Hotels and caterers keep asking us for an electric chafing dish for the buffet line, and I'd like us to make our own, about 4,000 a year. It should be round, with a hammered rose-gold look, and hold at least 5.5 litres of food. The food has to stay at 65 °C or more through a three-hour service without scorching, and guests should see what's in it with the lid shut. Staff switch it on cold and want it ready for hot food within half an hour.

Guests open the lid with one hand, so 10 N at the handle is the most I'd accept. It has to stay up while they serve. Once pulled forward it should come down by itself, gently: three seconds or more from half open. Some people will lean on it, so allow for a 30 N push at the handle past fully open. The part with the food has to lift off its heater and be carried to the kitchen full, lid on. Allow 140 N for that.

Each dish gets a place 520 mm square on the table, lid open or shut, cord aside. The storage shelves have 370 mm of clear height, and one person should carry it empty, so 12 kg at most. It runs on 230 V with a BS 1363 plug, and four dishes share one 13 A extension lead. Staff set the temperature at the dish, but also want to change it without reaching past guests. Expect steam, spilled gravy and wet cloths; none of that may reach the electrics. If someone forgets it and it boils dry, it must cut its own heat, even if one safety part has failed.

**Design reasoning**

**What the buffet asks, in numbers**

Food that must not scorch wants a water bath. With 25 mm of water in a pot of 165 mm inside radius, that is 2.1 L. Heating it from 20 to 85 °C takes 570 kJ, and plate, pot and pan take about 170 kJ more. Half an hour therefore needs at least 410 W before losses. Four dishes on 13 A allow 750 W each. I take 600 W: 740 kJ / 600 W is 21 minutes before losses, and four dishes draw 10.4 A.

Holding needs far less. Pot wall and lid have about 0.22 m² of surface; at 10 W/m²K and 65 K above the room they lose some 140 W.

**A pot that leaves its heater**

The food part travels with its lid, so the hinge sits on the pot, not on the warmer. A hinge on the warmer would be steadier, but the lid would stay behind. The price is a loose pot that an open lid can tip; I return to that in the check.

A half-round roll-top lid over a 360 mm rim needs about 180 mm above the pot's rim at 254 mm. That makes 434 mm, over the 370 mm shelf. A shallow dome on a rear hinge gives 331 mm to the top of its handle.

The food pan is 80 mm deep and 310 to 319 mm wide inside, and holds 6.2 L. It hangs by its rim on the pot's flange, with 33 mm under its floor for water and steam. Pot, pan and lid are 304 stainless: 1.0 mm for the pot, 0.8 mm for the others. A toughened glass disc, 160 x 4 mm, sits in a silicone channel in the lid and leaves a clear view 142 mm across.

**Light to lift, slow to fall**

I estimate the lid at 2.0 kg with its centre 163 mm from the hinge axis, so it weighs 3.2 N·m when shut. A friction hinge that held it anywhere would double that on lifting: 6.4 N·m over 405 mm is 16 N at the grip. Too much.

So a torsion spring carries most of the weight and a one-way oil damper slows the fall. The spring has 13 coils of 3.2 mm wire on 20 mm, which gives 1.2 N·m per radian. It is wound 120° with the lid shut. I allow 20° for its end coils settling, which leaves 2 N·m. With about 0.7 N·m of friction, the lift is (3.2 - 2.0 + 0.7) / 0.405 = 5 N. At 85° open the lid's weight has almost no lever left, and the spring still pushes it against its stop with 0.3 N·m.

The spring also lets a 1 N·m damper do the job. Spring, damper and two brass bearing sleeves share the 25 mm bore of a zinc barrel 108 mm long. The spring's fixed end rests on a spigot of its own sleeve, not on the turning shaft, where it would rub and could keep the lid from closing.

**Someone leans on it**

A 30 N push at the grip is 12 N·m at the hinge. A 5 mm cross pin in the shaft meets two lugs on one sleeve, about 10 mm from the axis: 600 N on each. An M5 screw locks that sleeve in the barrel and takes about 1,000 N in shear, or 70 MPa. The arm is a U of 8 mm stainless rod, stressed to about 150 MPa where its seat begins. A 5 mm backing plate, welded under the lid's flange, takes the arm's screws and leads the moment into dome and skirt.

**Heat in a closed drum**

An induction coil would want a fan, which would draw steam and grease in past the boards. I use a resistance element cast into an aluminium plate. The plate is 308 mm across, so it carries the whole flat of the pot's floor. The same 4 mm plate in steel would add 1.5 kg and bring the dish to 12.3 kg, over the limit. Under it lie 12 mm of needled glass-fibre felt and a galvanised tray.

A thermistor under the plate controls a relay. A bimetal limiter opens at 150 °C and resets; a separate thermal fuse opens for good at 192 °C. Both are in series with the element.

**Where the gravy goes**

The plate's top stands 6 mm above a top ring of glass-filled PBT. Its edge turns down outside a 1.5 mm curb on the ring, and a silicone seal lies behind the curb. Spills drip on to the ring and run down a shell without vents. Air enters only through slots in the middle of the bottom cover.

The touch keys work through the closed front of the panel, with springs behind the plastic. One bonded smoked lens covers keys, digits and the eye for an infrared handset, so staff can stand back from the table.

**Carrying it full**

Two side handles share 140 N. Each grip sits 50 mm out from its plate on a 14 x 6 mm stem: 70 x 50 / 84 mm³ is 42 MPa. The closest point between grip and rim leaves 28 mm for fingers. Two 5 mm rivets hold each plate. Prying over the plate's upper half puts about 125 N on each rivet.

**Making 4,000 a year**

- Pot, pan, lid, window retainer, tray and cover are round, so they are drawn; all but the pan are pierced. They need generous corner radii, and walls that open towards the mouth or stand straight; the edges of lid and pan are turned in afterwards.
- The hammer marks are rolled into the pot, 0.25 mm deep. Visible shell, pot and lid get a rose-gold vacuum coat after welding.
- The hinge bracket is laser cut and bent. The stays, four to a dish, are blanked and bent.
- Shaft, sleeves, caps and grips are turned from bar. Lid handle, arm and pan handles are bent rod.
- Barrel and hot plate are die cast; ring and panel bezel are injection moulded. All four need draft and even walls.
- Glass, damper, element, thermal parts, O-rings, cord, handset and fasteners are bought.

**Putting it together**

The welded parts come first, then polish and colour. The lid gets its handle, bumper and window. The hinge is built at its open stop: shaft and spring go into the barrel, the spring's sleeve is turned until its lock screw enters, then damper, O-rings, caps and arm follow. The hinge is screwed to the lid, then to the pot's bracket.

In the warmer, legs and stays are screwed to the shell, the panel is clamped from inside, and plate, seal, ring and tray go in as one unit. A bead of silicone sealant goes on before each joint is closed: round the leg screws' holes, along the panel's edge, and round the ring where it enters the shell. The bottom cover, with the power board on it, closes the drum.

**Check against the brief**

- Food: 6.2 L against 5.5. Met.
- 65 °C for three hours: to be tested. At full boil 600 W would use the 2.1 L in about 2.2 hours, so it relies on the control holding the bath below boiling.
- Ready in 30 minutes: 21 minutes before losses; to be tested.
- Place: 458 x 428 mm shut, about 440 mm deep open, against 520. Met.
- Height 331 mm against 370, mass 10.8 kg against 12, four dishes at 10.4 A against 13. Met. The cord has its BS 1363 plug.
- Food visible: there is a window, but steam may mist it; to be tested.
- Control at the dish and from a distance: keys and a handset are provided. The handset needs a clear line to the panel's front, so its reach is to be tested.
- Lift: about 5 N by calculation, against 10. Met.
- Stays up: met by calculation, with 0.3 N·m in hand.
- Closing in 3 s or more: to be tested; the damper's oil grade sets it. At half open the lid's weight gives 2.2 N·m; less 1.2 for the spring and 0.7 for friction, only about 0.3 N·m is left to bring it down. Hinge friction is also an estimate, and the spring's sleeve has only one lock position, so its torque needs checking on first samples. If the lid hangs halfway, the hinge needs less friction, or the sleeve a lock hole that winds the spring slightly less, which also leaves less torque to hold the lid open.
- 30 N on the open lid: the hinge holds by calculation, with 150 MPa in the arm, where 304 yields at about 205; the lid's sheet and the bracket's spot welds are to be tested. **Missed, because the pot itself tips.** I estimate that it goes at 30 N when full, which leaves nothing in hand, at 13 N with water and an empty pan, and 4 N dry with the pan out. Before release the warmer needs a catch that takes the pot only with its hinge to the rear and holds it until staff free it for carrying, and rear feet set far enough back that the two don't tip together, even dry with the pan out. Both must fit within the 1.2 kg still free and the 520 mm place, lid open or shut. The model doesn't yet have the catch or these rear feet.
- 140 N carry: stem and rivets hold, at 42 MPa and 125 N / 20 mm² = 6 MPa, far below that yield; the 1 mm pot wall is to be proved by a lift test.
- Boil-dry: two independent cut-outs; to be tested.
- Spills: to be tested. Ring and tray give under the edge seal, so its nominal 1 mm of squeeze may be only 0.2 to 0.6 mm; if it leaks there, the seal must be taller or the ring stiffer. A little could also creep in at the leg screws' holes, so the stays behind them are stainless. Where ring and panel meet the shell, the parts alone give only a close fit. With mains inside the drum that is too little, so both joints and the leg screws' holes are sealed with silicone, though it makes repairs slower.
- The pan's 0.8 mm wall is thin for arc welding to its 5 mm wire handles; those welds must be proved on samples before release, or be made by resistance welding instead.

design.py (build123d, millimetres) builds the pieces and their assembly, and ends with product, the parts list, where each made piece names the folder of its shop programs. Its other words: bodies: what moves as one, the first standing still; joins: how the copies of a body hold; joints: a tree, each at 0 in the pose drawn; loose: taken away before the rest moves; stops: copies that meet at the end of a range; springs: their two ends; cables: drawn only; order: each copy with the way it comes from, and how far; show: about six seconds of the product at work; beside: lies by the product; carries: the load of its use; yearly: how many are made in a year; spec: the ratings, loads, sizes and flows of such a product. Part 1 of 2:

FILE: design.py
"""Round electric chafing dish, 36 cm, 6 L: a hammered pot with a soft-closing lid, on a 600 W warmer."""
from math import asin, atan2, cos, degrees, dist, radians, sin
from random import Random

from build123d import *


# Warmer; heights are above the floor, and the panel faces -x
VOLTS, WATTS = 230, 600
WARMER_TURN = 3
SHELL_R, SHELL_T, SHELL_Z, SHELL_H = 180, 0.8, 37, 92
SEAM_ANGLE, GLAND_ANGLE, GLAND_Z, GLAND_HOLE = 90, 27, 75, 16.5  # the cord leaves on the hinge's side
LEG_D, LEG_WALL, LEG_H, LEG_CAP_T, FOOT_T = 35, 1.5, 92, 2, 1.5
LEG_ANGLES = (45, 135, 225, 315)
LEG_SCREW_Z, RIVET_NUT_D = (57, 79), 7
RING_Z, RING_H, RING_WALL = SHELL_Z + SHELL_H, 9, 3.5
RING_BORE_R, RING_SEAT_R, RING_BOSS_R, RING_SPRUE_R, RING_SPRUE_ANGLE = 138, 144, 154, 158, 90
CURB_W, CURB_H = 3, 1.5  # keeps spills on the ring from its seal
PLATE_R, PLATE_T, PLATE_TOP, DRIP_W, DRIP_H = 154, 4, 144, 4, 1.2  # it carries the pot's whole floor, and laps the curb
SEAL_W, SEAL_H, SEAL_GAP = 4, 6.5, 5.5
HEATER_R, HEATER_D, HEATER_DEPTH, HEATER_GAP, HEATER_TAIL = 80, 6.5, 6.5, 22, 34
HEATER_BEND, RIB_DEPTH, POST_R = 2 * HEATER_D, 12, 108
THERMAL_R, THERMAL_DEPTH, THERMAL_ANGLES = 24, 10, (30, 150, 270)  # limiter, thermal fuse, sensor
TRAY_Z, TRAY_T, TRAY_STEP, TRAY_BORE_R, PAD_R, PAD_T = 118.5, 1.5, 4.5, 45, 120, 12
EARTH_ANGLE, TRAY_EARTH_AT, COVER_EARTH_AT = 60, (45, 90), (85, 85)  # studs on shell, tray and cover
CLIP_AT, CLIP_HOLE, CLIP_H = (152, 48), 4.8, 6
STAY_R, STAY_T, STAY_W, STAY_Z, STAY_ARM, STAY_TOE = SHELL_R - 1, 2, 16, 44, 36, 20
STAY_H = TRAY_Z + TRAY_STEP - STAY_Z
COVER_T, COVER_SCREW_R, CLINCH_D, VENT_R, VENT_W, VENTS = 1, 166, 5.4, (36, 62), 4, 20

# Control panel and boards
PANEL_Z, PANEL_W, PANEL_H, PANEL_RISE, PANEL_BEVEL, PANEL_WALL = 88, 180, 63, 6, 4, 2
LENS_ARC, LENS_H, LENS_T, LENS_CORNER = 53, 52, 1, 3
OPENING_ARC, OPENING_H, PEG_W = 40, 46, 8  # pegs locate the panel in the opening's corners
CLAMP_X, CLAMP_Y, CLAMP_W, CLAMP_H, CLAMP_T, CLAMP_HOLE, CLAMP_DRAW = 160, 57, 12, 53, 1.5, 3.2, 0.2
BOARD_T = 1.6
DISPLAY_X, DISPLAY_SIZE, DISPLAY_HOLES = 170, (100, 40), (90, 30)
KEY_GRID, KEY_D, KEY_WIRE, KEY_LENGTH = (58, 20), 8, 0.5, 11
DIGIT_WINDOW, EYE_Y, EYE_D = (28, 22), 42, 12
GATE_Z, GATE_WELL_D, GATE_WELL_DEPTH, GATE_PAD_H = -18, 4, 0.2, 1  # the sprue's stub is drilled away under the lens
POWER_X, POWER_SIZE, POWER_HOLES, SPACER_H = 104, (104, 64), (94, 54), 8  # under a closed part of the tray
# First pin and pitch of each connector on its board
MAINS_IN, HEATER_OUT, LINK_OUT = (-14.5, 25, -7.5), (15.5, 25, -7.5), (-12, -26, 2.5)
LINK_IN, SENSOR_IN = (-33, 0, 2.5), (-20, 0, 2.5)

# Pot, pan and side handles
POT_Z, POT_R, POT_H, POT_T, RIM_R = PLATE_TOP, 166, 109, 1, 180
DENT_BAND, DENT_PITCH, DENT_DEPTH, DENT_SIZES, DENT_REPEATS = (16, 101), 6.2, 0.25, ((2.8, 2.8), (3.6, 3.2), (4.8, 2.8), (4.5, 4.2)), 26
PAN_T, PAN_DEPTH, PAN_TOP, PAN_LIP = 0.8, 80, 259, 5
LOOP_D, LOOP_ANGLE, LOOP_R, LOOP_Z, LOOP_RISE, LOOP_BEND_R = 5, 15, 120, (-39, -5), 8, 8  # the pan's handles
GRIP_L, GRIP_END_D, GRIP_WAIST_D, BELLY_L, BELLY_D = 116, 21.8, 16, 30, 20
GROOVES, GROOVE_R, GROOVE_DEPTH = (22, 29), 1, 0.5
SIDE_ANGLES, OVAL_Z, OVAL_W, OVAL_H, OVAL_T, RIVET_ANGLE, RIVET_HOLE = (270, 90), 229, 61, 28, 2, 180 / DENT_REPEATS, 5.1
STEM_W, STEM_T, STEM_FOOT, STEM_BEND_R, STEM_ANGLE, STEM_RISE = 14, 6, 8, 20, 38, 28

# Lid
LID_T, LID_Z, DOME_H, CROWN_R, SHOULDER_R, DOME_SLOPE, SKIRT_H = 0.8, 268, 33, 102, 46, 70, 7.5
RETURN_R, RETURN_DROP = 173.5, 0.9  # the skirt turns in, closes on the pan's rim and drains on to it
WINDOW_R, GLASS_R, GLASS_T, GASKET_T, GASKET_BEAD, GASKET_GAP = 73, 80, 4, 1.5, 0.6, 1.6
STUD_R, STUDS, STUD_L, STUD_FLANGE_D, STUD_FLANGE_H = 96, 6, 8, 5.5, 1.4  # the highest flange of ISO 13918
DIMPLE_D, DIMPLE_H, STUD_HOLE = 7.5, 1.6, 5  # the retainer's seats for its nuts, clear of those flanges
BUMPER_X = -168
HANDLE_D = 10
ARCH_R, ARCH_TAIL, ARCH_NOSE, HANDLE_BEND_R = 400, 12, 9, (14, 30, 24, 14)
HANDLE_CORNERS = [(-143, 13, 36), (-166, 44, 56), (-195, 74, 60), (-195, -58, 48)]  # above the flange
SADDLE_SIZE, SADDLE_CORNER, HANDLE_HOLE, HANDLE_TAP = (14, 36, 2), 3, 5.5, 6.2
ARCH_ANGLE = degrees(asin(CROWN_R / (ARCH_R - SHOULDER_R - HANDLE_D / 2)))  # the arch touches both shoulders

HINGE_X, HINGE_Z, OPEN_ANGLE = 210, 270.5, 85
BARREL_D, BARREL_L, BLOCK_W, BLOCK_H, BLOCK_SCREWS = 33, 108, 30, 17.5, (20, 70)
CAP_L, CAP_GAP = 17.5, 0.5
O_RING_CORD, REBATE_D, REBATE_L = 2, 30.2, 1.2
ARM_D, ARM_Y, ARM_REACH, ARM_BEND_R, ARM_SCREW_Y = 8, 64, 50, 12, 36
ARM_FLAT, ARM_FLAT_END, SPOT_D, SPOT_DEPTH = 1.5, -40, 8, 0.8
ARM_SCREW_HOLE, ARM_PIN_HOLE = 4.3, 4.2
BACKING_R, BACKING_ARC, BACKING_T = (149, 172), 76, 5
BORE_D, JOURNAL_D, ARBOR_D, FLATS, SHAFT_END, PLAY = 25, 10, 15, 7, 59, 0.05
SLEEVE_L, SPRING_SLEEVE_Z, STOP_SLEEVE_Z, DAMPER_Z, DAMPER_L = 12, -BARREL_L / 2, 21, 34.5, 19
SPIGOT_L = 12
SET_SCREW_Z, SHAFT_THREAD, BARREL_TAP, RUN_OUT_R = (-48, 27, 45), 9, 13, 4
PIN_Z, PIN_D, LUG_H, LUG_BORE_R, LUG_SWEEP = 17, 5, 7, 8, 111
LEG_HOLE_D, LEG_HOLE_R, LOCK_D, LOCK_DEPTH = 3.5, 9.9, 5.1, 4.6
WIRE_D, COIL_R, COILS, COIL_PITCH, LEG_BEND_R, LEG_TUCK, SPRING_LEG = 3.2, 10, 13, 3.4, 6.4, 41, 5
SPRING_PRELOAD = OPEN_ANGLE + 35  # it carries most of the shut lid's weight, and holds the open lid against its stop
SHELF_T = 2.5
SHELF_END, SHELF_CLEAR_R, GUSSET_Y, GUSSET_END, GUSSET_H = 228, 171, 59, 187, 31
TAB_ANGLE, TAB_L, TAB_H = 23, 12, 23
WASHER_SIZE = (34, 106, 2)

CURL_W, CURL_H, CURL_R = 3, 2.5, 1.2

PITCH = {3: 0.5, 4: 0.7, 5: 0.8}
BOTTOM = (Align.CENTER, Align.CENTER, Align.MIN)
TOP = (Align.CENTER, Align.CENTER, Align.MAX)

# Sheet sections: (radius, height, corner radius) along one face; the metal lies to the left
POT_SECTION = [(0, 0), (POT_R, 0, 12), (POT_R, POT_H, 4), (RIM_R, POT_H)]
PAN_SECTION = [(176.5, -PAN_LIP), (175, 0, 3.2), (159.5, 0, 4), (155, -PAN_DEPTH, 15), (0, -PAN_DEPTH)]
DOME_KNEE = CROWN_R + SHOULDER_R * sin(radians(DOME_SLOPE / 2)) / cos(radians(DOME_SLOPE / 2))
DOME_FOOT = DOME_KNEE + DOME_H * cos(radians(DOME_SLOPE)) / sin(radians(DOME_SLOPE))
LID_SECTION = [(RETURN_R, -SKIRT_H - RETURN_DROP), (RIM_R, -SKIRT_H, 1.6), (177.5, 0, 3), (DOME_FOOT, 0, 3),
               (DOME_KNEE, DOME_H, SHOULDER_R), (WINDOW_R, DOME_H)]
GLAZING_H = GLASS_T + 2 * GASKET_GAP
RETAINER_SECTION = [(104, 0), (GLASS_R + 5.2, 0, 2.8), (GLASS_R + 5.2, -GLAZING_H, 2), (WINDOW_R, -GLAZING_H)]
TRAY_SECTION = [(TRAY_BORE_R, 0), (124, 0, 5), (131, TRAY_STEP, 4), (172, TRAY_STEP)]
COVER_SECTION = [(STAY_R - 0.1, -6.5), (STAY_R - 0.1, 0, 3.5), (0, 0)]


def sheet_section(points, thickness, side=Side.LEFT):
    with BuildSketch(Plane.XZ) as section:
        with BuildLine():
            FilletPolyline([p[:2] for p in points], radius=[p[2] for p in points[1:-1]])
            offset(amount=thickness, side=side)
        make_face()
    return section.sketch


def curled(section):
    (r, z), *rest = section
    return [(r - CURL_W, z + CURL_H), (r - CURL_W, z, CURL_R), (r, z, CURL_R), *rest]


def outline(*points):
    """A closed section of (radius, height) points."""
    with BuildSketch(Plane.XZ) as section:
        with BuildLine():
            Polyline(points, close=True)
        make_face()
    return section.sketch


def tapped(d, depth):
    """The room of a blind tapped hole below z = 0, with the drill's run-out and point."""
    core, drilled = (d - PITCH[d]) / 2, depth + 2 * PITCH[d]
    with BuildPart() as hole:
        revolve(outline((0, 0), (d / 2, 0), (d / 2, -depth), (core, -depth), (core, -drilled), (0, -drilled - 0.6 * core)), Axis.Z)
    return hole.part


def polar(angle, r, z=0):
    return Rot(0, 0, angle) * Pos(r, 0, z)


def radial(angle, r, z):
    """A place whose z points away from the upright axis."""
    return polar(angle, r, z) * Rot(0, 90, 0)


def grid(pitches):
    return [(i * pitches[0] / 2, j * pitches[1] / 2) for i in (-1, 1) for j in (-1, 1)]


FLIP = Rot(180, 0, 0)
UNDER_BLOCK = Plane.XZ.offset(BLOCK_H)
HEATER_ENDS = [polar(90 + s * HEATER_GAP, HEATER_R) * Pos(0, -s * HEATER_BEND) for s in (-1, 1)]
SHOULDERS = [Rot(0, 0, a) * Pos(CROWN_R, 0, DOME_H - SHOULDER_R) * Rot(0, ARCH_ANGLE, 0) * Pos(0, 0, SHOULDER_R) for a in (0, 180)]
STUD_PLACES = [polar(360 / STUDS * (k + 0.5), STUD_R) for k in range(STUDS)]
ARM_SCREWS = [Pos(HINGE_X - ARM_REACH, s * ARM_SCREW_Y) for s in (-1, 1)]
LID_HOLES = [(p, HANDLE_HOLE) for p in SHOULDERS] + [(p, 4.5) for p in ARM_SCREWS] + [(Pos(BUMPER_X, 0), 4)]
RIVET_ANGLES = [side + s * RIVET_ANGLE for side in SIDE_ANGLES for s in (-1, 1)]
SHELF_HOLES = [(x, y, 4.5) for x, y in grid(BLOCK_SCREWS)] + [(0, -z, 5.5) for z in SET_SCREW_Z]
POWER_AT = Pos(POWER_X, 0) * Rot(0, 0, -90)  # its terminals face the shell


# ---------------------------------------------------------------- pot

def make_dent(length, width):  # one hammer mark, with six flat flanks
    with BuildPart() as dent:
        with BuildSketch():
            Polygon([(length / 2 * cos(radians(a)), width / 2 * sin(radians(a))) for a in range(0, 360, 60)], align=None)
        extrude(amount=2 * DENT_DEPTH, taper=35)
    return dent.solid()


def make_pot(hammered=True):
    """Drawn pot. The embossing roller repeats its field of dents round the wall."""
    section = sheet_section(POT_SECTION, POT_T)
    repeat, chance, spots = 360 / DENT_REPEATS, Random(1), []
    for _ in range(1000):
        spot = chance.uniform(2.5, radians(repeat) * POT_R - 2.5), chance.uniform(*DENT_BAND)
        if all(dist(spot, other) > DENT_PITCH for other in spots):
            spots.append(spot)
    punches = [make_dent(*size) for size in DENT_SIZES]
    dents = [radial(degrees(u / POT_R), POT_R + DENT_DEPTH, z) * Rot(180, 0, chance.uniform(0, 180)) * chance.choice(punches) for u, z in spots]
    with BuildPart():
        revolve(section, Axis.Z, repeat)
        seams = faces().filter_by(GeomType.PLANE).filter_by(Axis.Z, reverse=True)
        if hammered:  # each dent shows as a pip inside
            add(dents, mode=Mode.SUBTRACT)
            add([dent.located(dent.location * Pos(0, 0, POT_T)) for dent in dents])
        plain = Shell(faces() - seams)
        with Locations(radial(RIVET_ANGLE, POT_R, OVAL_Z - POT_Z)):
            Cylinder(RIVET_HOLE / 2, 4, mode=Mode.SUBTRACT)
        pierced = Shell(faces() - seams)
    half = [pierced, *[plain] * (DENT_REPEATS // 2 - 2), pierced]
    fields = [Rot(0, 0, SIDE_ANGLES[0] + k * repeat) * field for k, field in enumerate(2 * half)]
    return Solid(Shell([face for field in fields for face in field.faces()]))


def make_food_pan(section=curled(PAN_SECTION)):
    with BuildPart() as pan:
        revolve(sheet_section(section[::-1], PAN_T, Side.RIGHT), Axis.Z)
    return pan.part


def loop_path():
    """Two legs lie along the pan's wall. The loop passes under the lid's backing plate, however the pan is turned, and rises over the food."""
    (top_r, _, _), (floor_r, _, _) = PAN_SECTION[2:4]
    foot, knee = [polar(LOOP_ANGLE, top_r + (top_r - floor_r) * z / PAN_DEPTH - LOOP_D / 2, z).position for z in LOOP_Z]
    half = [foot, knee, Vector(LOOP_R, knee.Y, knee.Z + LOOP_RISE)]
    with BuildLine() as path:
        FilletPolyline(*half, *[Vector(p.X, -p.Y, p.Z) for p in half[::-1]], radius=LOOP_BEND_R)
    return path.wire()


def make_pan_handle():
    path = loop_path()
    with BuildPart() as handle:
        with BuildSketch(Plane(path @ 0, z_dir=path % 0)):
            Circle(LOOP_D / 2)
        sweep(path=path)
        chamfer(faces().filter_by(GeomType.PLANE).edges(), 0.5)
    return handle.part


GRIP_HALF = [(GRIP_END_D / 2 - 0.6, GRIP_L / 2), (GRIP_END_D / 2, GRIP_L / 2 - 0.6),
             (GRIP_WAIST_D / 2, BELLY_L / 2 + 1), (GRIP_WAIST_D / 2 + 1, BELLY_L / 2)]
GROOVE_ROOTS = [(GRIP_WAIST_D / 2 + (GRIP_END_D - GRIP_WAIST_D) * (z - BELLY_L / 2) / (GRIP_L - BELLY_L) - GROOVE_DEPTH, s * z)
                for z in GROOVES for s in (1, -1)]


def make_grip():
    r, z = GRIP_HALF[-1]
    with BuildPart() as grip:
        with BuildSketch(Plane.XZ):
            with BuildLine():
                Polyline(*GRIP_HALF[::-1], (0, GRIP_L / 2), (0, -GRIP_L / 2), *[(x, -y) for x, y in GRIP_HALF])
                ThreePointArc((r, z), (BELLY_D / 2, 0), (r, -z))
            make_face()
            with Locations([(x + GROOVE_R, y) for x, y in GROOVE_ROOTS]):
                Circle(GROOVE_R, mode=Mode.SUBTRACT)
        revolve(axis=Axis.Z)
    return grip.part


def stem_path():
    with BuildLine(Plane.XZ) as path:
        foot = Line((0, 0), (STEM_FOOT, 0))
        bend = JernArc((STEM_FOOT, 0), (1, 0), STEM_BEND_R, STEM_ANGLE)
        end = (STEM_FOOT + STEM_BEND_R * sin(radians(STEM_ANGLE)), STEM_BEND_R * (1 - cos(radians(STEM_ANGLE))))
        PolarLine(end, STEM_RISE, STEM_ANGLE)
    return path.wire()


def make_stem():
    with BuildPart() as stem:
        with BuildSketch(Plane.YZ):
            RectangleRounded(STEM_W, STEM_T, 1)
        sweep(path=stem_path())
    return stem.part


def make_oval_plate():
    """Curved to the pot's wall; its origin is on the pot's axis."""
    with BuildPart() as footprint:
        with BuildSketch(Plane.YZ):
            Ellipse(OVAL_W / 2, OVAL_H / 2)
        extrude(amount=POT_R + 1)
        Cylinder(POT_R, 2 * OVAL_H, rotation=(0, 0, 180), mode=Mode.INTERSECT)
    with BuildPart() as plate:
        thicken(footprint.faces().sort_by(Axis.X)[-1], OVAL_T)
        with Locations([radial(s * RIVET_ANGLE, POT_R, 0) for s in (-1, 1)]):
            Cylinder(RIVET_HOLE / 2, 8, mode=Mode.SUBTRACT)
    return plate.part


# The bracket's bends have an inside radius of one thickness
SHELF_Y = GUSSET_Y - 2 * SHELF_T
SHELF_FRONT = (SHELF_CLEAR_R ** 2 - SHELF_Y ** 2) ** 0.5
TAB_AXIS = ((POT_R + 2 * SHELF_T - (GUSSET_Y + SHELF_T) * sin(radians(TAB_ANGLE))) / cos(radians(TAB_ANGLE)), GUSSET_Y + SHELF_T)
GUSSET_OUTLINE = [(GUSSET_END, -2 * SHELF_T), (GUSSET_END - 1, -2 * SHELF_T - 2), (SHELF_FRONT, -GUSSET_H), (TAB_AXIS[0], -GUSSET_H),
                  (TAB_AXIS[0], TAB_H - GUSSET_H), (SHELF_FRONT, TAB_H - GUSSET_H), (SHELF_FRONT, -2 * SHELF_T)]


def shelf_sketch():
    with BuildSketch() as shelf:
        with Locations((SHELF_FRONT, 0)):
            Rectangle(SHELF_END - SHELF_FRONT, 2 * SHELF_Y, align=(Align.MIN, Align.CENTER))
        fillet(vertices().group_by(Axis.X)[-1], 4)
        Circle(SHELF_CLEAR_R, mode=Mode.SUBTRACT)
        for x, y, d in SHELF_HOLES:
            with Locations((HINGE_X + x, y)):
                Circle(d / 2, mode=Mode.SUBTRACT)
    return shelf.sketch


def make_bracket():
    """Shelf, two gussets and two tabs on the pot's wall; its origin is on the pot's axis, level with the shelf."""
    with BuildPart() as bracket:
        with BuildSketch(Plane.XZ.offset(-SHELF_Y)):
            with Locations((SHELF_FRONT, 0)):
                Rectangle(GUSSET_END - SHELF_FRONT, SHELF_T, align=(Align.MIN, Align.MAX))
        revolve(axis=Axis((0, SHELF_Y, -2 * SHELF_T), (-1, 0, 0)), revolution_arc=90)
        extrude(Pos(0, GUSSET_Y) * outline(*GUSSET_OUTLINE), SHELF_T, dir=(0, -1, 0))
        tab_root = faces().sort_by(Axis.X)[0]
        tab_axis = Axis((*TAB_AXIS, 0), (0, 0, -1))
        revolve(tab_root, tab_axis, 90 - TAB_ANGLE)
        extrude(tab_root.rotate(tab_axis, 90 - TAB_ANGLE), TAB_L)
        mirror(about=Plane.XZ)
        extrude(shelf_sketch(), -SHELF_T)
    return bracket.part


def washer_sketch():
    with BuildSketch() as plate:
        RectangleRounded(*WASHER_SIZE[:2], 2)
        for x, y, d in SHELF_HOLES:
            with Locations((x, y)):
                Circle(d / 2, mode=Mode.SUBTRACT)
    return plate.sketch


def make_washer_plate():
    with BuildPart() as plate:
        extrude(washer_sketch(), WASHER_SIZE[2])
    return plate.part


# ---------------------------------------------------------------- lid

def make_lid(section=LID_SECTION):
    with BuildPart() as lid:
        revolve(sheet_section(section, LID_T), Axis.Z)
        for place, d in LID_HOLES:
            with Locations(place):
                Cylinder(d / 2, 4, mode=Mode.SUBTRACT)
    return lid.part


def dimples(grown=0):
    """The room in the retainer's nut seats, or grown by its thickness their outside."""
    r, depth = DIMPLE_D / 2 + 0.4 * grown, DIMPLE_H + grown
    with BuildPart() as cones:
        with Locations(STUD_PLACES):
            Cone(r, r + depth, depth, align=TOP)
    return cones.part


def make_retainer():
    with BuildPart() as ring:
        revolve(sheet_section(RETAINER_SECTION, LID_T), Axis.Z)
        add(dimples(LID_T))
        add(dimples(), mode=Mode.SUBTRACT)
        with Locations(STUD_PLACES):
            Hole(STUD_HOLE / 2)
    return ring.part


def make_gasket():
    """A channel round the glass, drawn unsqueezed. A narrow bead on each face seals; a lip covers the lid's cut edge."""
    g, lip, back, middle = GLASS_T / 2, WINDOW_R - 2, GLASS_R + 2.5, (WINDOW_R + GLASS_R) / 2
    bead = [(middle + x, g + GASKET_T + z) for x, z in ((0.8, 0), (0.3, GASKET_BEAD), (-0.3, GASKET_BEAD), (-0.8, 0))]
    with BuildPart() as gasket:
        revolve(outline((lip, g), (GLASS_R, g), (GLASS_R, -g), (lip, -g), (lip, -g - GASKET_T),
                        *[(r, -z) for r, z in bead[::-1]], (back, -g - GASKET_T), (back, g + GASKET_T), *bead,
                        (WINDOW_R, g + GASKET_T), (WINDOW_R, g + GASKET_GAP + LID_T), (lip, g + GASKET_GAP + LID_T)), Axis.Z)
    return gasket.part


def make_glass():
    with BuildPart() as glass:
        Cylinder(GLASS_R, GLASS_T)
    return glass.part

def make_bumper():
    """Its barbed tail is pulled up through the lid's flange."""
    foot = PAN_TOP - LID_Z
    with BuildPart() as bumper:
        revolve(outline((0, foot), (3.5, foot), (4, -LID_T), (2, -LID_T), (2, 0), (2.6, 0), (2.6, 1), (1.2, 3), (0, 3)), Axis.Z)
    return bumper.part

def handle_path():
    rear, front = [place * Pos(0, 0, HANDLE_D / 2) for place in SHOULDERS]
    with BuildLine() as path:
        Line((rear * Pos(ARCH_TAIL, 0)).position, rear.position)
        TangentArc(rear.position, front.position, tangent=-rear.x_axis.direction)
        FilletPolyline(front.position, (front * Pos(ARCH_NOSE, 0)).position, *HANDLE_CORNERS, radius=HANDLE_BEND_R)
    return path.wire()


def make_lid_handle():
    path = handle_path()
    with BuildPart() as handle:
        with BuildSketch(Plane(path @ 0, z_dir=path % 0)):
            Circle(HANDLE_D / 2)
        sweep(path=path)
        chamfer(faces().filter_by(GeomType.PLANE).edges(), 0.8)
        add([place * FLIP * tapped(5, HANDLE_TAP) for place in SHOULDERS], mode=Mode.SUBTRACT)
    return handle.part


def under_shoulder(depth):
    """The room that lies depth under the sheet of the lid's shoulder, in the axes of a handle screw."""
    return SHOULDERS[0].inverse() * polar(180, 0, DOME_H - SHOULDER_R) * Torus(CROWN_R, SHOULDER_R - LID_T - depth, mode=Mode.PRIVATE)


def make_saddle():
    """A curved washer that spreads the handle's twist over the lid."""
    with BuildPart() as saddle:
        with BuildSketch():
            RectangleRounded(*SADDLE_SIZE[:2], SADDLE_CORNER)
            Circle(HANDLE_HOLE / 2, mode=Mode.SUBTRACT)
        extrude(amount=-8)
        add(under_shoulder(0), mode=Mode.INTERSECT)
        add(under_shoulder(SADDLE_SIZE[2]), mode=Mode.SUBTRACT)
    return saddle.part


def backing_sketch():
    with BuildLine() as middle:
        CenterArc((0, 0), sum(BACKING_R) / 2, -BACKING_ARC / 2, BACKING_ARC)
    with BuildSketch() as plate:
        SlotArc(middle.edge(), BACKING_R[1] - BACKING_R[0])
    return plate.sketch


def make_backing_plate():
    """It fills the width of the flange, and leads the hinge's moment into dome and skirt."""
    with BuildPart() as plate:
        extrude(backing_sketch(), BACKING_T, dir=(0, 0, 1))
        with Locations(ARM_SCREWS):
            Hole(2)  # M4
    return plate.part


# ---------------------------------------------------------------- hinge

def barrel_blank():
    """The barrel without its bore. Its block points to -y, and is cored from below between the screws."""
    screw_z, end = BLOCK_SCREWS[1] / 2, BARREL_L / 2 - 3
    with BuildPart() as cores:
        with BuildSketch(UNDER_BLOCK):
            for z0, z1 in ((-end, -screw_z - 3.5), (3.5 - screw_z, screw_z - 3.5), (screw_z + 3.5, end)):
                with Locations([(s * 9, (z0 + z1) / 2) for s in (-1, 1)]):
                    RectangleRounded(8, z1 - z0, 1.5)
        extrude(amount=-8, taper=2)
        Cylinder(BORE_D / 2 + 2, BARREL_L, mode=Mode.SUBTRACT)
        fillet(edges().filter_by(lambda e: e.bounding_box().min.Y > 1 - BLOCK_H), 0.5)
        with Locations([UNDER_BLOCK * Pos(p) for p in grid(BLOCK_SCREWS)]):
            Cone(1.2, 1.45, 7, align=TOP)
    with BuildPart() as barrel:
        Cylinder(BARREL_D / 2, BARREL_L)
        with BuildSketch():
            Trapezoid(BLOCK_W + 0.6, BLOCK_H, 89, rotation=180, align=(Align.CENTER, Align.MIN))
            fillet(vertices().group_by(Axis.Y)[0], 0.8)
        extrude(amount=BARREL_L / 2, both=True)
        add(cores.part, mode=Mode.SUBTRACT)
        with Locations([end * Pos(0, 0, BARREL_L / 2) for end in (Location(), FLIP)]):  # for the O-rings
            Cone(REBATE_D / 2 - 0.1, REBATE_D / 2, REBATE_L, align=TOP, mode=Mode.SUBTRACT)
    return barrel.part


def make_barrel():
    with BuildPart() as barrel:
        add(barrel_blank())
        Cylinder(BORE_D / 2, BARREL_L, mode=Mode.SUBTRACT)
        for x, y, d in SHELF_HOLES:  # M4 for the shelf, M5 for the set screws; they break into the bore
            with Locations(UNDER_BLOCK * Pos(x, -y)):
                Cylinder(2 if x else 2.5, BARREL_TAP, align=TOP, mode=Mode.SUBTRACT)
    return barrel.part


ARBOR = (SPRING_SLEEVE_Z + SLEEVE_L + SPIGOT_L + 0.2, STOP_SLEEVE_Z - 0.2)
FLAT_STARTS = (-BARREL_L / 2, DAMPER_Z - 0.5)


def make_shaft():
    j, a = (JOURNAL_D - PLAY) / 2, ARBOR_D / 2
    with BuildPart() as shaft:
        revolve(outline((0, -SHAFT_END), (j - 0.4, -SHAFT_END), (j, 0.4 - SHAFT_END), (j, ARBOR[0]), (a, ARBOR[0]),
                        (a, ARBOR[1]), (j, ARBOR[1]), (j, SHAFT_END - 0.4), (j - 0.4, SHAFT_END), (0, SHAFT_END)), Axis.Z)
        with BuildSketch(Plane.XZ):  # the flats lie along the pin's hole, and are cut with it in one set-up
            for start, end in zip(FLAT_STARTS, (-1, 1)):
                with Locations([(s * ((FLATS - PLAY) / 2 + RUN_OUT_R), start + end * SHAFT_END / 2) for s in (-1, 1)]):
                    SlotCenterToCenter(SHAFT_END, 2 * RUN_OUT_R, rotation=90)
        extrude(amount=JOURNAL_D, both=True, mode=Mode.SUBTRACT)
        with Locations(Plane.XZ * Pos(0, PIN_Z)):
            Cylinder(PIN_D / 2, 2 * ARBOR_D, mode=Mode.SUBTRACT)
        add([end * Pos(0, 0, SHAFT_END) * tapped(4, SHAFT_THREAD) for end in (Location(), FLIP)], mode=Mode.SUBTRACT)
    return shaft.part


def lock_hole(turn):
    """Where the lock screw enters a sleeve that lies so many degrees turned in the barrel."""
    return radial(270 - turn, BORE_D / 2 - PLAY, SLEEVE_L / 2)


def sleeve_body(turn, spigot=0):
    r = LOCK_D / 2
    with BuildPart() as pocket:
        revolve(outline((0, 0), (r, 0), (r, -LOCK_DEPTH), (0, -LOCK_DEPTH - 0.6 * r)), Axis.Z)
    with BuildPart() as sleeve:
        Cylinder(BORE_D / 2 - PLAY, SLEEVE_L, align=BOTTOM)
        if spigot:
            chamfer(edges().sort_by(Axis.Z)[-1], 0.3)
            Cylinder(ARBOR_D / 2, SLEEVE_L + spigot, align=BOTTOM)
        Hole(JOURNAL_D / 2)
        chamfer(edges().group_by(Axis.Z)[-1], 0.3)
        add(lock_hole(turn) * pocket.part, mode=Mode.SUBTRACT)
    return sleeve.part


def make_spring_sleeve():
    """A bearing, whose spigot carries the first coils. One hole takes the spring's leg; a pin spanner in both winds the spring until the lock screw enters."""
    with BuildPart() as sleeve:
        add(sleeve_body(SPRING_TURN, SPIGOT_L))
        with PolarLocations(LEG_HOLE_R, 2):
            Hole(LEG_HOLE_D / 2)
    return sleeve.part


def make_stop_sleeve():
    """A bearing with two lugs, which the cross pin meets when it lies along x."""
    with BuildPart() as sleeve:
        add(sleeve_body(STOP_TURN))
        with BuildSketch():
            Circle(BORE_D / 2 - PLAY)
            Circle(LUG_BORE_R, mode=Mode.SUBTRACT)
            with PolarLocations(0, 6, angular_range=LUG_SWEEP, endpoint=True):
                Rectangle(2 * BORE_D, PIN_D, mode=Mode.SUBTRACT)
        extrude(amount=-LUG_H)
    return sleeve.part


def spring_leg():
    """From the coil's end on +x: a tuck inward, a bend, and a leg along +z."""
    with BuildLine() as leg:
        tuck = JernArc((COIL_R, 0), (0, 1), LEG_BEND_R, LEG_TUCK)
        bend = TangentArc(tuck @ 1, tuck @ 1 + (tuck % 1 + Vector(0, 0, 1)) * LEG_BEND_R, tangent=tuck % 1)
        Line(bend @ 1, bend @ 1 + Vector(0, 0, SPRING_LEG))
    return leg.wire()


def make_spring():
    """Right-hand torsion spring, wound tighter as the lid shuts."""
    with BuildSketch(Plane.XZ) as section:
        with Locations((COIL_R, 0)):
            Circle(WIRE_D / 2)
    with BuildPart() as leg:
        sweep(section.sketch, spring_leg())
    with BuildPart() as half_turn:
        sweep(section.sketch, Edge.make_helix(COIL_PITCH, COIL_PITCH / 2, COIL_R), is_frenet=True)
    with BuildPart() as spring:
        add([polar(180 * k, 0, k * COIL_PITCH / 2) * half_turn.part for k in range(2 * COILS)])
        add([Pos(0, 0, COILS * COIL_PITCH) * leg.part, FLIP * leg.part])
    return spring.part


def double_d(d, flats):
    with BuildSketch() as section:
        Circle(d / 2)
        Rectangle(flats, d, mode=Mode.INTERSECT)
    return section.sketch


def make_damper_housing():
    with BuildPart() as housing:
        Cylinder(BORE_D / 2 - PLAY, DAMPER_L, align=BOTTOM)
        Hole(7)
        with Locations((0, 0, 2)):
            Cylinder(10, DAMPER_L - 4, align=BOTTOM, mode=Mode.SUBTRACT)
        with Locations((0, -BORE_D / 2 + PLAY)):  # keyway for the set screw
            Box(5.1, 2, DAMPER_L, align=BOTTOM, mode=Mode.SUBTRACT)
    return housing.part


def make_damper_rotor():
    with BuildPart() as rotor:
        Cylinder(7 - PLAY, DAMPER_L, align=BOTTOM)
        with Locations((0, 0, 2 + PLAY)):
            Cylinder(10 - PLAY, DAMPER_L - 4 - 2 * PLAY, align=BOTTOM)
        extrude(double_d(JOURNAL_D, FLATS), DAMPER_L, mode=Mode.SUBTRACT)
    return rotor.part


SOCKET_L, SOCKET_DEPTH = 15, SHAFT_END - BARREL_L / 2 - CAP_GAP
ARM_IN_CAP, ARM_TAIL, ARM_HOLE, COUNTERSINK_D = ARM_Y - BARREL_L / 2 - CAP_GAP, 7, ARM_D + 0.2, 8.4  # for a DIN 965 M4 head


def make_end_cap():
    """Keyed on the shaft's flats. Its screw passes through the arm's end into the shaft."""
    with BuildPart() as cap:
        Cylinder(BARREL_D / 2, CAP_L, align=BOTTOM)
        chamfer(edges().group_by(Axis.Z)[-1], 0.6)
        with Locations((0, 0, CAP_L)):
            CounterSinkHole(2.1, COUNTERSINK_D / 2, counter_sink_angle=90)
        with BuildSketch():
            SlotOverall(SOCKET_L, FLATS, rotation=90)
        extrude(amount=SOCKET_DEPTH, mode=Mode.SUBTRACT)
        with Locations(Plane.YZ * Pos(0, ARM_IN_CAP, ARM_TAIL + 0.5)):
            Cylinder(ARM_HOLE / 2, BARREL_D, align=TOP, mode=Mode.SUBTRACT)
    return cap.part


def arm_path():
    with BuildLine() as path:
        FilletPolyline((ARM_TAIL, -ARM_Y), (-ARM_REACH, -ARM_Y), (-ARM_REACH, ARM_Y), (ARM_TAIL, ARM_Y), radius=ARM_BEND_R)
    return path.wire()


def make_arm():
    path = arm_path()
    with BuildPart() as arm:
        with BuildSketch(Plane(path @ 0, z_dir=path % 0)):
            Circle(ARM_D / 2)
        sweep(path=path)
        chamfer(faces().filter_by(GeomType.PLANE).edges(), 0.5)
        with Locations((ARM_FLAT_END, 0, ARM_FLAT - ARM_D / 2)):  # a milled flat seats on the lid
            Box(ARM_REACH, 3 * ARM_Y, ARM_D, align=(Align.MAX, Align.CENTER, Align.MAX), mode=Mode.SUBTRACT)
        with Locations([(-ARM_REACH, s * ARM_SCREW_Y, ARM_D / 2) for s in (-1, 1)]):
            CounterBoreHole(ARM_SCREW_HOLE / 2, SPOT_D / 2, SPOT_DEPTH)
        with Locations(Plane.XZ):
            Cylinder(ARM_PIN_HOLE / 2, 3 * ARM_Y, mode=Mode.SUBTRACT)
    return arm.part


# ---------------------------------------------------------------- warmer

SHELL_HOLES = [(a, z - SHELL_Z, RIVET_NUT_D + 1.5) for a in LEG_ANGLES for z in LEG_SCREW_Z] + [(GLAND_ANGLE, GLAND_Z - SHELL_Z, GLAND_HOLE)]


def make_shell():
    with BuildPart() as shell:
        Cylinder(SHELL_R, SHELL_H, align=BOTTOM)
        Hole(SHELL_R - SHELL_T)
        for angle, z, d in SHELL_HOLES:
            with Locations(radial(angle, SHELL_R, z)):
                Cylinder(d / 2, 4, mode=Mode.SUBTRACT)
        with Locations(Rot(0, 0, 180 - OPENING_ARC / 2) * Pos(0, 0, PANEL_Z - SHELL_Z - OPENING_H / 2)):
            Cylinder(SHELL_R + 1, OPENING_H, OPENING_ARC, align=None, mode=Mode.SUBTRACT)
    return shell.part


LEG_TUBE_L = LEG_H - LEG_CAP_T - FOOT_T


def make_leg():
    with BuildPart() as leg:
        Cylinder(LEG_D / 2, LEG_TUBE_L, align=BOTTOM)
        Hole(LEG_D / 2 - LEG_WALL)
        with Locations([radial(180, LEG_D / 2, z - FOOT_T) for z in LEG_SCREW_Z]):
            Cylinder(RIVET_NUT_D / 2, 8, mode=Mode.SUBTRACT)
    return leg.part


def make_leg_cap():
    with BuildPart() as cap:
        Cylinder(LEG_D / 2, LEG_CAP_T, align=BOTTOM)
        fillet(edges().sort_by(Axis.Z)[-1], 0.4)
    return cap.part


def make_foot():
    """A barbed plug, whose flange lies under the tube's whole wall."""
    plug = LEG_D / 2 - LEG_WALL + 0.1
    barbs = [point for z in (3, 6) for point in ((plug, z), (plug + 0.4, z + 0.5))]
    with BuildPart() as foot:
        revolve(outline((0, 0), (LEG_D / 2 - 0.4, 0), (LEG_D / 2, FOOT_T), (plug, FOOT_T), *barbs, (plug, 9), (plug - 1, 11),
                        (plug - 3, 11), (plug - 3.5, 3), (0, 3)), Axis.Z)
    return foot.part


def make_stay():
    """Backs a leg, and carries the tray and ring above and the cover below."""
    with BuildPart() as stay:
        extrude(sheet_section([(-STAY_TOE, 0), (0, 0, 2 * STAY_T), (0, STAY_H, 2 * STAY_T), (-STAY_ARM, STAY_H)], STAY_T), STAY_W / 2, both=True)
        with Locations([radial(0, 0, z - STAY_Z) for z in LEG_SCREW_Z]):
            Cylinder(2.75, 6, mode=Mode.SUBTRACT)
        with Locations((COVER_SCREW_R - STAY_R, 0, 0)):
            Cylinder(CLINCH_D / 2, 6, mode=Mode.SUBTRACT)
        with Locations((RING_BOSS_R - STAY_R, 0, STAY_H)):
            Cylinder(2, 6, mode=Mode.SUBTRACT)
    return stay.part


RING_SEAT = PLATE_TOP - PLATE_T - SEAL_GAP - RING_Z
RING_BOSS_Z = TRAY_Z + TRAY_STEP + TRAY_T - RING_Z


def make_top_ring():
    under, spigot, curb = RING_H - RING_WALL, SHELL_R - SHELL_T - 0.6, RING_SEAT_R + CURB_W
    with BuildPart() as ring:
        revolve(outline((SHELL_R, 0), (SHELL_R - 0.2, RING_H), (curb + 0.6, RING_H), (curb, RING_H + CURB_H),
                        (RING_SEAT_R + 0.2, RING_H + CURB_H), (RING_SEAT_R, RING_SEAT), (RING_BORE_R + 0.1, RING_SEAT),
                        (RING_BORE_R, RING_SEAT - RING_WALL), (RING_SEAT_R + RING_WALL, RING_SEAT - RING_WALL), (RING_SEAT_R + RING_WALL + 0.2, under),
                        (spigot - 1.7, under), (spigot - 1.5, -4), (spigot - 0.1, -4), (spigot, 0)), Axis.Z)
        rounds = edges().filter_by(GeomType.CIRCLE)
        roots = rounds.filter_by_position(Axis.Z, under - 0.01, under + 0.01).filter_by(lambda e: e.radius > curb)
        fillet(rounds.group_by(Axis.Z)[-2].sort_by(SortBy.RADIUS)[-1:] + roots, 1.4)
        with Locations(polar(RING_SPRUE_ANGLE, RING_SPRUE_R, RING_BOSS_Z)):  # stub of the sprue
            Cone(1.8, 2.2, under - RING_BOSS_Z, align=BOTTOM)
        with Locations([polar(a, RING_BOSS_R, RING_BOSS_Z) for a in LEG_ANGLES]):
            Cone(3.8, 4, under - RING_BOSS_Z, align=BOTTOM)
            Cone(1.5, 1.4, under - RING_BOSS_Z, align=BOTTOM, mode=Mode.SUBTRACT)
    return ring.part


def make_edge_seal():
    """It lies against the inside of the ring's curb, and its crest is pressed by the hot plate; drawn unsqueezed."""
    r = RING_SEAT_R
    with BuildPart() as seal:
        revolve(outline((r - SEAL_W, 0), (r, 0), (r, SEAL_H), (r - 1, SEAL_H), (r - SEAL_W, 2)), Axis.Z)
    return seal.part


def make_heating_tube():
    """A sheathed element with two 6.3 mm tabs; its origin is the middle of the hot plate's top."""
    with BuildLine() as path:
        hoop = CenterArc((0, 0), HEATER_R, 90 + HEATER_GAP, 360 - 2 * HEATER_GAP)
        for start, way in ((hoop @ 0, -(hoop % 0)), (hoop @ 1, hoop % 1)):
            bend = TangentArc(start, start + (way + Vector(0, 0, -1)) * HEATER_BEND, tangent=way)
            Line(bend @ 1, bend @ 1 + Vector(0, 0, HEATER_DEPTH + HEATER_BEND - HEATER_TAIL))
    path = Pos(0, 0, -HEATER_DEPTH) * path.wire()
    with BuildPart() as tube:
        with BuildSketch(Plane(path @ 0, z_dir=path % 0)):
            Circle(HEATER_D / 2)
        sweep(path=path)
        with Locations([end * Pos(0, 0, -HEATER_TAIL) for end in HEATER_ENDS]):
            Box(6.3, 0.8, 8, align=TOP)
    return tube.part


POST_DEPTH = PLATE_TOP - TRAY_Z - TRAY_T
BEND_BOSSES = [end * Pos(0, s * 2.5) for end, s in zip(HEATER_ENDS, (-1, 1))]


def hot_plate_casting(stock=0):
    """A plate with a drip edge, posts and bosses, and a rib that takes the heating tube; two deeper bosses take its bends."""
    arc, drip = 360 - 2 * HEATER_GAP + degrees(HEATER_BEND / HEATER_R), -PLATE_T - DRIP_H
    flank = [(7, -PLATE_T), (6, -PLATE_T - 1), (5.5, -RIB_DEPTH)]
    with BuildPart() as plate:
        revolve(outline((0, stock), (PLATE_R, stock), (PLATE_R - 0.3, drip), (PLATE_R - DRIP_W + 1, drip), (PLATE_R - DRIP_W, -PLATE_T),
                        (0, -PLATE_T)), Axis.Z)
        with Locations([polar(a, POST_R, -PLATE_T) for a in LEG_ANGLES]):
            Cone(4, 4.5, POST_DEPTH - PLATE_T, align=TOP)
        with Locations([polar(a, THERMAL_R, -PLATE_T) for a in THERMAL_ANGLES]):
            Cone(4.2, 4.5, THERMAL_DEPTH - PLATE_T, align=TOP)
        with BuildSketch(Plane.XY.offset(-PLATE_T)):
            with Locations(BEND_BOSSES):
                SlotCenterToCenter(5, 14, rotation=90)
        extrude(amount=PLATE_T - HEATER_DEPTH - HEATER_BEND - 0.5, taper=2)
        fillet(faces().filter_by(Plane.XY).sort_by(Axis.Z)[-2].inner_wires().edges(), 1)
        rib = outline(*[(HEATER_R + w, z) for w, z in flank], *[(HEATER_R - w, z) for w, z in flank[::-1]])
        revolve(rib.rotate(Axis.Z, 270 - arc / 2), Axis.Z, arc)
    return plate.part


PLATE_TAPS = [(polar(a, POST_R, -POST_DEPTH), 11) for a in LEG_ANGLES] + [(polar(a, THERMAL_R, -THERMAL_DEPTH), 6.3) for a in THERMAL_ANGLES]


def make_hot_plate():
    with BuildPart() as plate:
        add(hot_plate_casting())
        add(make_heating_tube(), mode=Mode.SUBTRACT)
        add([place * FLIP * tapped(4, depth) for place, depth in PLATE_TAPS], mode=Mode.SUBTRACT)
    return plate.part


PAD_HOLES = [(Pos(), 2 * TRAY_BORE_R)] + [(polar(a, POST_R), 12) for a in LEG_ANGLES] + [(boss, 20) for boss in BEND_BOSSES]


def make_insulation():
    with BuildPart() as pad:
        Cylinder(PAD_R, PAD_T, align=BOTTOM)
        for place, d in PAD_HOLES:
            with Locations(place):
                Hole(d / 2)
    return pad.part


TRAY_HOLES = ([(polar(a, POST_R), 4.5) for a in LEG_ANGLES] + [(polar(a, RING_BOSS_R, TRAY_STEP), 4) for a in LEG_ANGLES]
              + [(end, 14) for end in HEATER_ENDS] + [(Pos(TRAY_EARTH_AT), 4), (polar(RING_SPRUE_ANGLE, RING_SPRUE_R, TRAY_STEP), 6)])


def make_tray():
    with BuildPart() as tray:
        revolve(sheet_section(TRAY_SECTION, TRAY_T), Axis.Z)
        for place, d in TRAY_HOLES:
            with Locations(place):
                Hole(d / 2)
    return tray.part


COVER_HOLES = ([(polar(a, COVER_SCREW_R), 4.5) for a in LEG_ANGLES] + [(POWER_AT * Pos(p), 4.2) for p in grid(POWER_HOLES)]
               + [(Pos(COVER_EARTH_AT), 4), (Pos(CLIP_AT), CLIP_HOLE)])


def make_bottom_cover():
    with BuildPart() as cover:
        revolve(sheet_section(COVER_SECTION, COVER_T), Axis.Z)
        for place, d in COVER_HOLES:
            with Locations(place):
                Hole(d / 2)
        with BuildSketch():
            with PolarLocations(sum(VENT_R) / 2, VENTS):
                SlotCenterToCenter(VENT_R[1] - VENT_R[0], VENT_W)
        extrude(amount=-COVER_T, mode=Mode.SUBTRACT)
    return cover.part


def bezel_body(inset=0):
    """The panel's outside, or with an inset the room in it. It faces +x; its origin is on the warmer's axis."""
    back, front, half = SHELL_R - inset, SHELL_R + PANEL_RISE - inset, PANEL_H / 2 - 1.2 * inset
    slope = PANEL_BEVEL / PANEL_RISE * inset
    with BuildPart() as body:
        section = outline((back, -half - slope), (front, PANEL_BEVEL - half - slope), (front, half + slope - PANEL_BEVEL), (back, half + slope))
        revolve(section.rotate(Axis.Z, -40), Axis.Z, 80)
        with BuildSketch(Plane.YZ.offset(150)):
            RectangleRounded(PANEL_W - 2 * inset, PANEL_H + 1 - 2 * inset, 7 - inset)
        extrude(amount=40, taper=1, mode=Mode.INTERSECT)
    return body.part


GATE = radial(0, SHELL_R + PANEL_RISE, GATE_Z)

def bezel_moulding():
    tip, edge, wall_r = SHELL_R - 3, OPENING_H / 2 - 0.15, SHELL_R + PANEL_RISE - PANEL_WALL
    with BuildPart() as pegs:
        revolve(outline((wall_r + 0.5, edge), (tip, edge - 0.15), (tip, edge - 1.2), (wall_r + 0.5, edge - 1.4)).rotate(Axis.Z, -25), Axis.Z, 50)
        mirror(about=Plane.XY)
        with Locations([(SHELL_R, s * CLAMP_Y) for s in (-1, 1)]):
            Box(40, PEG_W, PANEL_H, mode=Mode.INTERSECT)
    with BuildPart() as inside:  # bosses for the board and the clamps, and seats for the touch springs
        with Locations([Plane.YZ.offset(DISPLAY_X) * Pos(p) for p in grid(DISPLAY_HOLES)]):
            Cone(2.8, 3.1, 16, align=BOTTOM)
            Cone(1.25, 1.15, 8.5, align=BOTTOM, mode=Mode.SUBTRACT)
        with Locations([Plane.YZ.offset(DISPLAY_X + KEY_LENGTH) * Pos(p) for p in grid(KEY_GRID)]):
            Cone(KEY_D / 2 + 0.3, KEY_D / 2 + 0.6, 4, align=BOTTOM)
        with Locations([Plane.YZ.offset(CLAMP_X + CLAMP_DRAW) * Pos(s * CLAMP_Y, 0) for s in (-1, 1)]):
            Cone(2.8, 3.2, 22, align=BOTTOM)
            Cone(1.25, 1.1, 14.5, align=BOTTOM, mode=Mode.SUBTRACT)
        Cylinder(wall_r + 0.5, PANEL_H, rotation=(0, 0, 180), mode=Mode.INTERSECT)
    with BuildPart() as bezel:
        add(bezel_body())
        add(bezel_body(PANEL_WALL), mode=Mode.SUBTRACT)
        add(inside.part)
        add(pegs.part)
        with Locations(GATE * Pos(0, 0, -PANEL_WALL - GATE_PAD_H)):  # a pad keeps the wall behind the gate's well
            Cone(GATE_WELL_D / 2, GATE_WELL_D / 2 + 2 * GATE_PAD_H, 2 * GATE_PAD_H, align=BOTTOM)
        with BuildSketch(Plane.YZ.offset(SHELL_R - 4)):  # digits, lamp and receiver look through these
            RectangleRounded(*DIGIT_WINDOW, 2)
            with GridLocations(2 * EYE_Y, 0, 2, 1):
                Circle(EYE_D / 2)
        extrude(amount=12, taper=1, mode=Mode.SUBTRACT)
    return bezel.part


def make_bezel():
    r = GATE_WELL_D / 2
    with BuildPart() as well:
        revolve(outline((0, 0), (r, 0), (r, -GATE_WELL_DEPTH), (0, -GATE_WELL_DEPTH - 0.6 * r)), Axis.Z)
    with BuildPart() as bezel:
        add(bezel_moulding())
        add(GATE * well.part, mode=Mode.SUBTRACT)
    return bezel.part


def make_panel_clamp():
    """Bridges the shell's opening from inside, and draws the panel tight; its origin is on the warmer's axis."""
    back, half = CLAMP_X - CLAMP_T, CLAMP_H / 2
    section = sheet_section([(SHELL_R, half), (back, half, 2 * CLAMP_T), (back, -half, 2 * CLAMP_T), (SHELL_R, -half)], CLAMP_T)
    with BuildPart() as clamp:
        extrude(Pos(0, CLAMP_Y) * section, CLAMP_W / 2, both=True)
        Cylinder(SHELL_R - SHELL_T, 2 * CLAMP_H, mode=Mode.INTERSECT)
        with Locations(Plane.YZ.offset(CLAMP_X) * Pos(CLAMP_Y, 0)):
            Hole(CLAMP_HOLE / 2)
    return clamp.part


def make_lens():
    r = SHELL_R + PANEL_RISE
    with BuildPart() as lens:
        section = outline((r, -LENS_H / 2), (r + LENS_T, -LENS_H / 2), (r + LENS_T, LENS_H / 2), (r, LENS_H / 2))
        revolve(section.rotate(Axis.Z, -LENS_ARC / 2), Axis.Z, LENS_ARC)
        fillet(edges().sort_by(SortBy.LENGTH)[:4], LENS_CORNER)
    return lens.part


def bare_board(size, holes):
    with BuildPart() as board:
        with BuildSketch():
            Rectangle(*size)
            with Locations(grid(holes)):
                Circle(1.6, mode=Mode.SUBTRACT)
        extrude(amount=BOARD_T)
    return board.part


def make_display_board():
    return bare_board(DISPLAY_SIZE, DISPLAY_HOLES)


def make_power_board():
    return bare_board(POWER_SIZE, POWER_HOLES)


def make_touch_spring():
    return make_tube(KEY_D, KEY_D - 2 * KEY_WIRE, KEY_LENGTH)


# ---------------------------------------------------------------- bought parts

def make_tube(d, bore, length):
    with BuildPart() as tube:
        Cylinder(d / 2, length, align=BOTTOM)
        Hole(bore / 2)
    return tube.part


def make_screw(d, length, head, point=0.12, key=0):
    """head: its outline from the shank to the top. A hexagon socket of size key, or else a cross recess."""
    tip, top = point * d, head[-1][1]
    with BuildPart() as screw:
        revolve(outline((0, -length), (d / 2 - min(tip, 0.4 * d), -length), (d / 2, tip - length), *head, (0, top)), Axis.Z)
        with BuildSketch(Plane.XY.offset(top)):
            if key:
                RegularPolygon(key / 2, 6, major_radius=False)
            else:
                Rectangle(d, d / 4)
                Rectangle(d / 4, d)
        extrude(amount=-0.4 * d, mode=Mode.SUBTRACT)
    return screw.part


def make_pan_screw(d, length, head_d, head_h, point=0.12):
    return make_screw(d, length, [(d / 2, 0), (head_d / 2, 0), (head_d / 2, 0.45 * head_h), (0.44 * head_d, 0.75 * head_h), (0.3 * head_d, head_h)], point)


def make_button_screw(d, length, key):
    head = [(0.5, 0), (0.95, 0), (0.95, 0.08), (0.86, 0.22), (0.65, 0.42), (0.39, 0.55)]
    return make_screw(d, length, [(r * d, z * d) for r, z in head], key=key)


def make_nut(d, flats, height, dome=False):
    with BuildPart() as nut:
        with BuildSketch():
            RegularPolygon(flats / 2, 6, major_radius=False)
        extrude(amount=height)
        if dome:
            Cylinder(3.3, 8, align=BOTTOM)
            fillet(edges().sort_by(Axis.Z)[-1], 3.2)
        Cylinder(d / 2, 6.2 if dome else height, align=BOTTOM, mode=Mode.SUBTRACT)
    return nut.part


def make_clinch_nut():
    with BuildPart() as nut:
        revolve(outline((2, -0.9), (CLINCH_D / 2, -0.9), (CLINCH_D / 2, 0), (3.95, 0), (3.95, 2), (2, 2)), Axis.Z)
    return nut.part


def make_pin(d, length):
    with BuildPart() as pin:
        Cylinder(d / 2, length, align=BOTTOM)
        chamfer(edges().filter_by(GeomType.CIRCLE), d / 10)
    return pin.part


def make_weld_stud():
    with BuildPart() as stud:
        add(make_pin(4, STUD_L))
        Cylinder(STUD_FLANGE_D / 2, STUD_FLANGE_H, align=BOTTOM)
    return stud.part


def make_rivet():
    grip = POT_T + OVAL_T
    with BuildPart() as rivet:
        with BuildSketch(Plane.XZ):
            with BuildLine():
                Polyline((4.35, 0), (2.5, 0), (2.5, -grip), (4.35, -grip))
                RadiusArc((4.35, -grip), (0, -grip - 3), 4.65)
                Line((0, -grip - 3), (0, 3))
                RadiusArc((0, 3), (4.35, 0), 4.65)
            make_face()
        revolve(axis=Axis.Z)
    return rivet.part


def make_rivet_nut():
    """M5, with a small head; it is drawn as set, with its bulge inside the leg."""
    r, grip = RIVET_NUT_D / 2, LEG_WALL + 0.7
    with BuildPart() as nut:
        revolve(outline((2.5, 0.5), (r + 0.5, 0.5), (r + 0.5, 0), (r, 0), (r, -grip), (r + 1, -grip), (r + 1, -grip - 1.2),
                        (r, -grip - 1.2), (r, -9), (2.5, -9)), Axis.Z)
    return nut.part


def make_gland():
    with BuildPart() as gland:
        revolve(outline((0, -8), (8, -8), (8, 5.5), (10.6, 5.5), (10.6, 19), (7.6, 25), (0, 25)), Axis.Z)
        with BuildSketch():
            RegularPolygon(9.5, 6, major_radius=False)
        extrude(amount=3.5)
        Hole(4)
    return gland.part


def make_cable_clip():
    """A push-mount tie: a loop along y on a split, barbed stem."""
    r = CLIP_HOLE / 2 - 0.1
    with BuildPart() as clip:
        revolve(outline((0, 1.5), (4.5, 1.5), (4.5, 0), (r, 0), (r, -COVER_T), (r + 0.5, -COVER_T), (r - 0.6, -4.5), (0, -4.5)), Axis.Z)
        Box(2.6, 8, 4.5, align=TOP, mode=Mode.SUBTRACT)
        add(Plane.XZ.offset(-2) * Pos(0, CLIP_H) * make_tube(10, 8, 4))
    return clip.part


def make_o_ring():
    with BuildPart() as ring:
        Torus((BORE_D + O_RING_CORD) / 2, O_RING_CORD / 2)
    return ring.part


def make_lug(barrel_d, barrel_l):
    """An M4 eye with a barrel along +x: the earth terminal, and the sensor."""
    with BuildPart() as lug:
        with BuildSketch():
            Circle(4.2)
            Rectangle(8, barrel_d - 1, align=(Align.MIN, Align.CENTER))
            Circle(2.15, mode=Mode.SUBTRACT)
        extrude(amount=0.8)
        with Locations(radial(0, 6.5, barrel_d / 2)):
            Cylinder(barrel_d / 2, barrel_l, align=BOTTOM)
    return lug.part


def make_thermal_fuse():
    """A sleeved one-shot link, lying along y in a clip with an M4 eye."""
    with BuildPart() as fuse:
        add(make_lug(5, 1))
        with Locations(Pos(9, 0, 2.5) * Rot(90, 0, 0)):
            Cylinder(2.6, 14)
            Cylinder(0.5, 24)
    return fuse.part
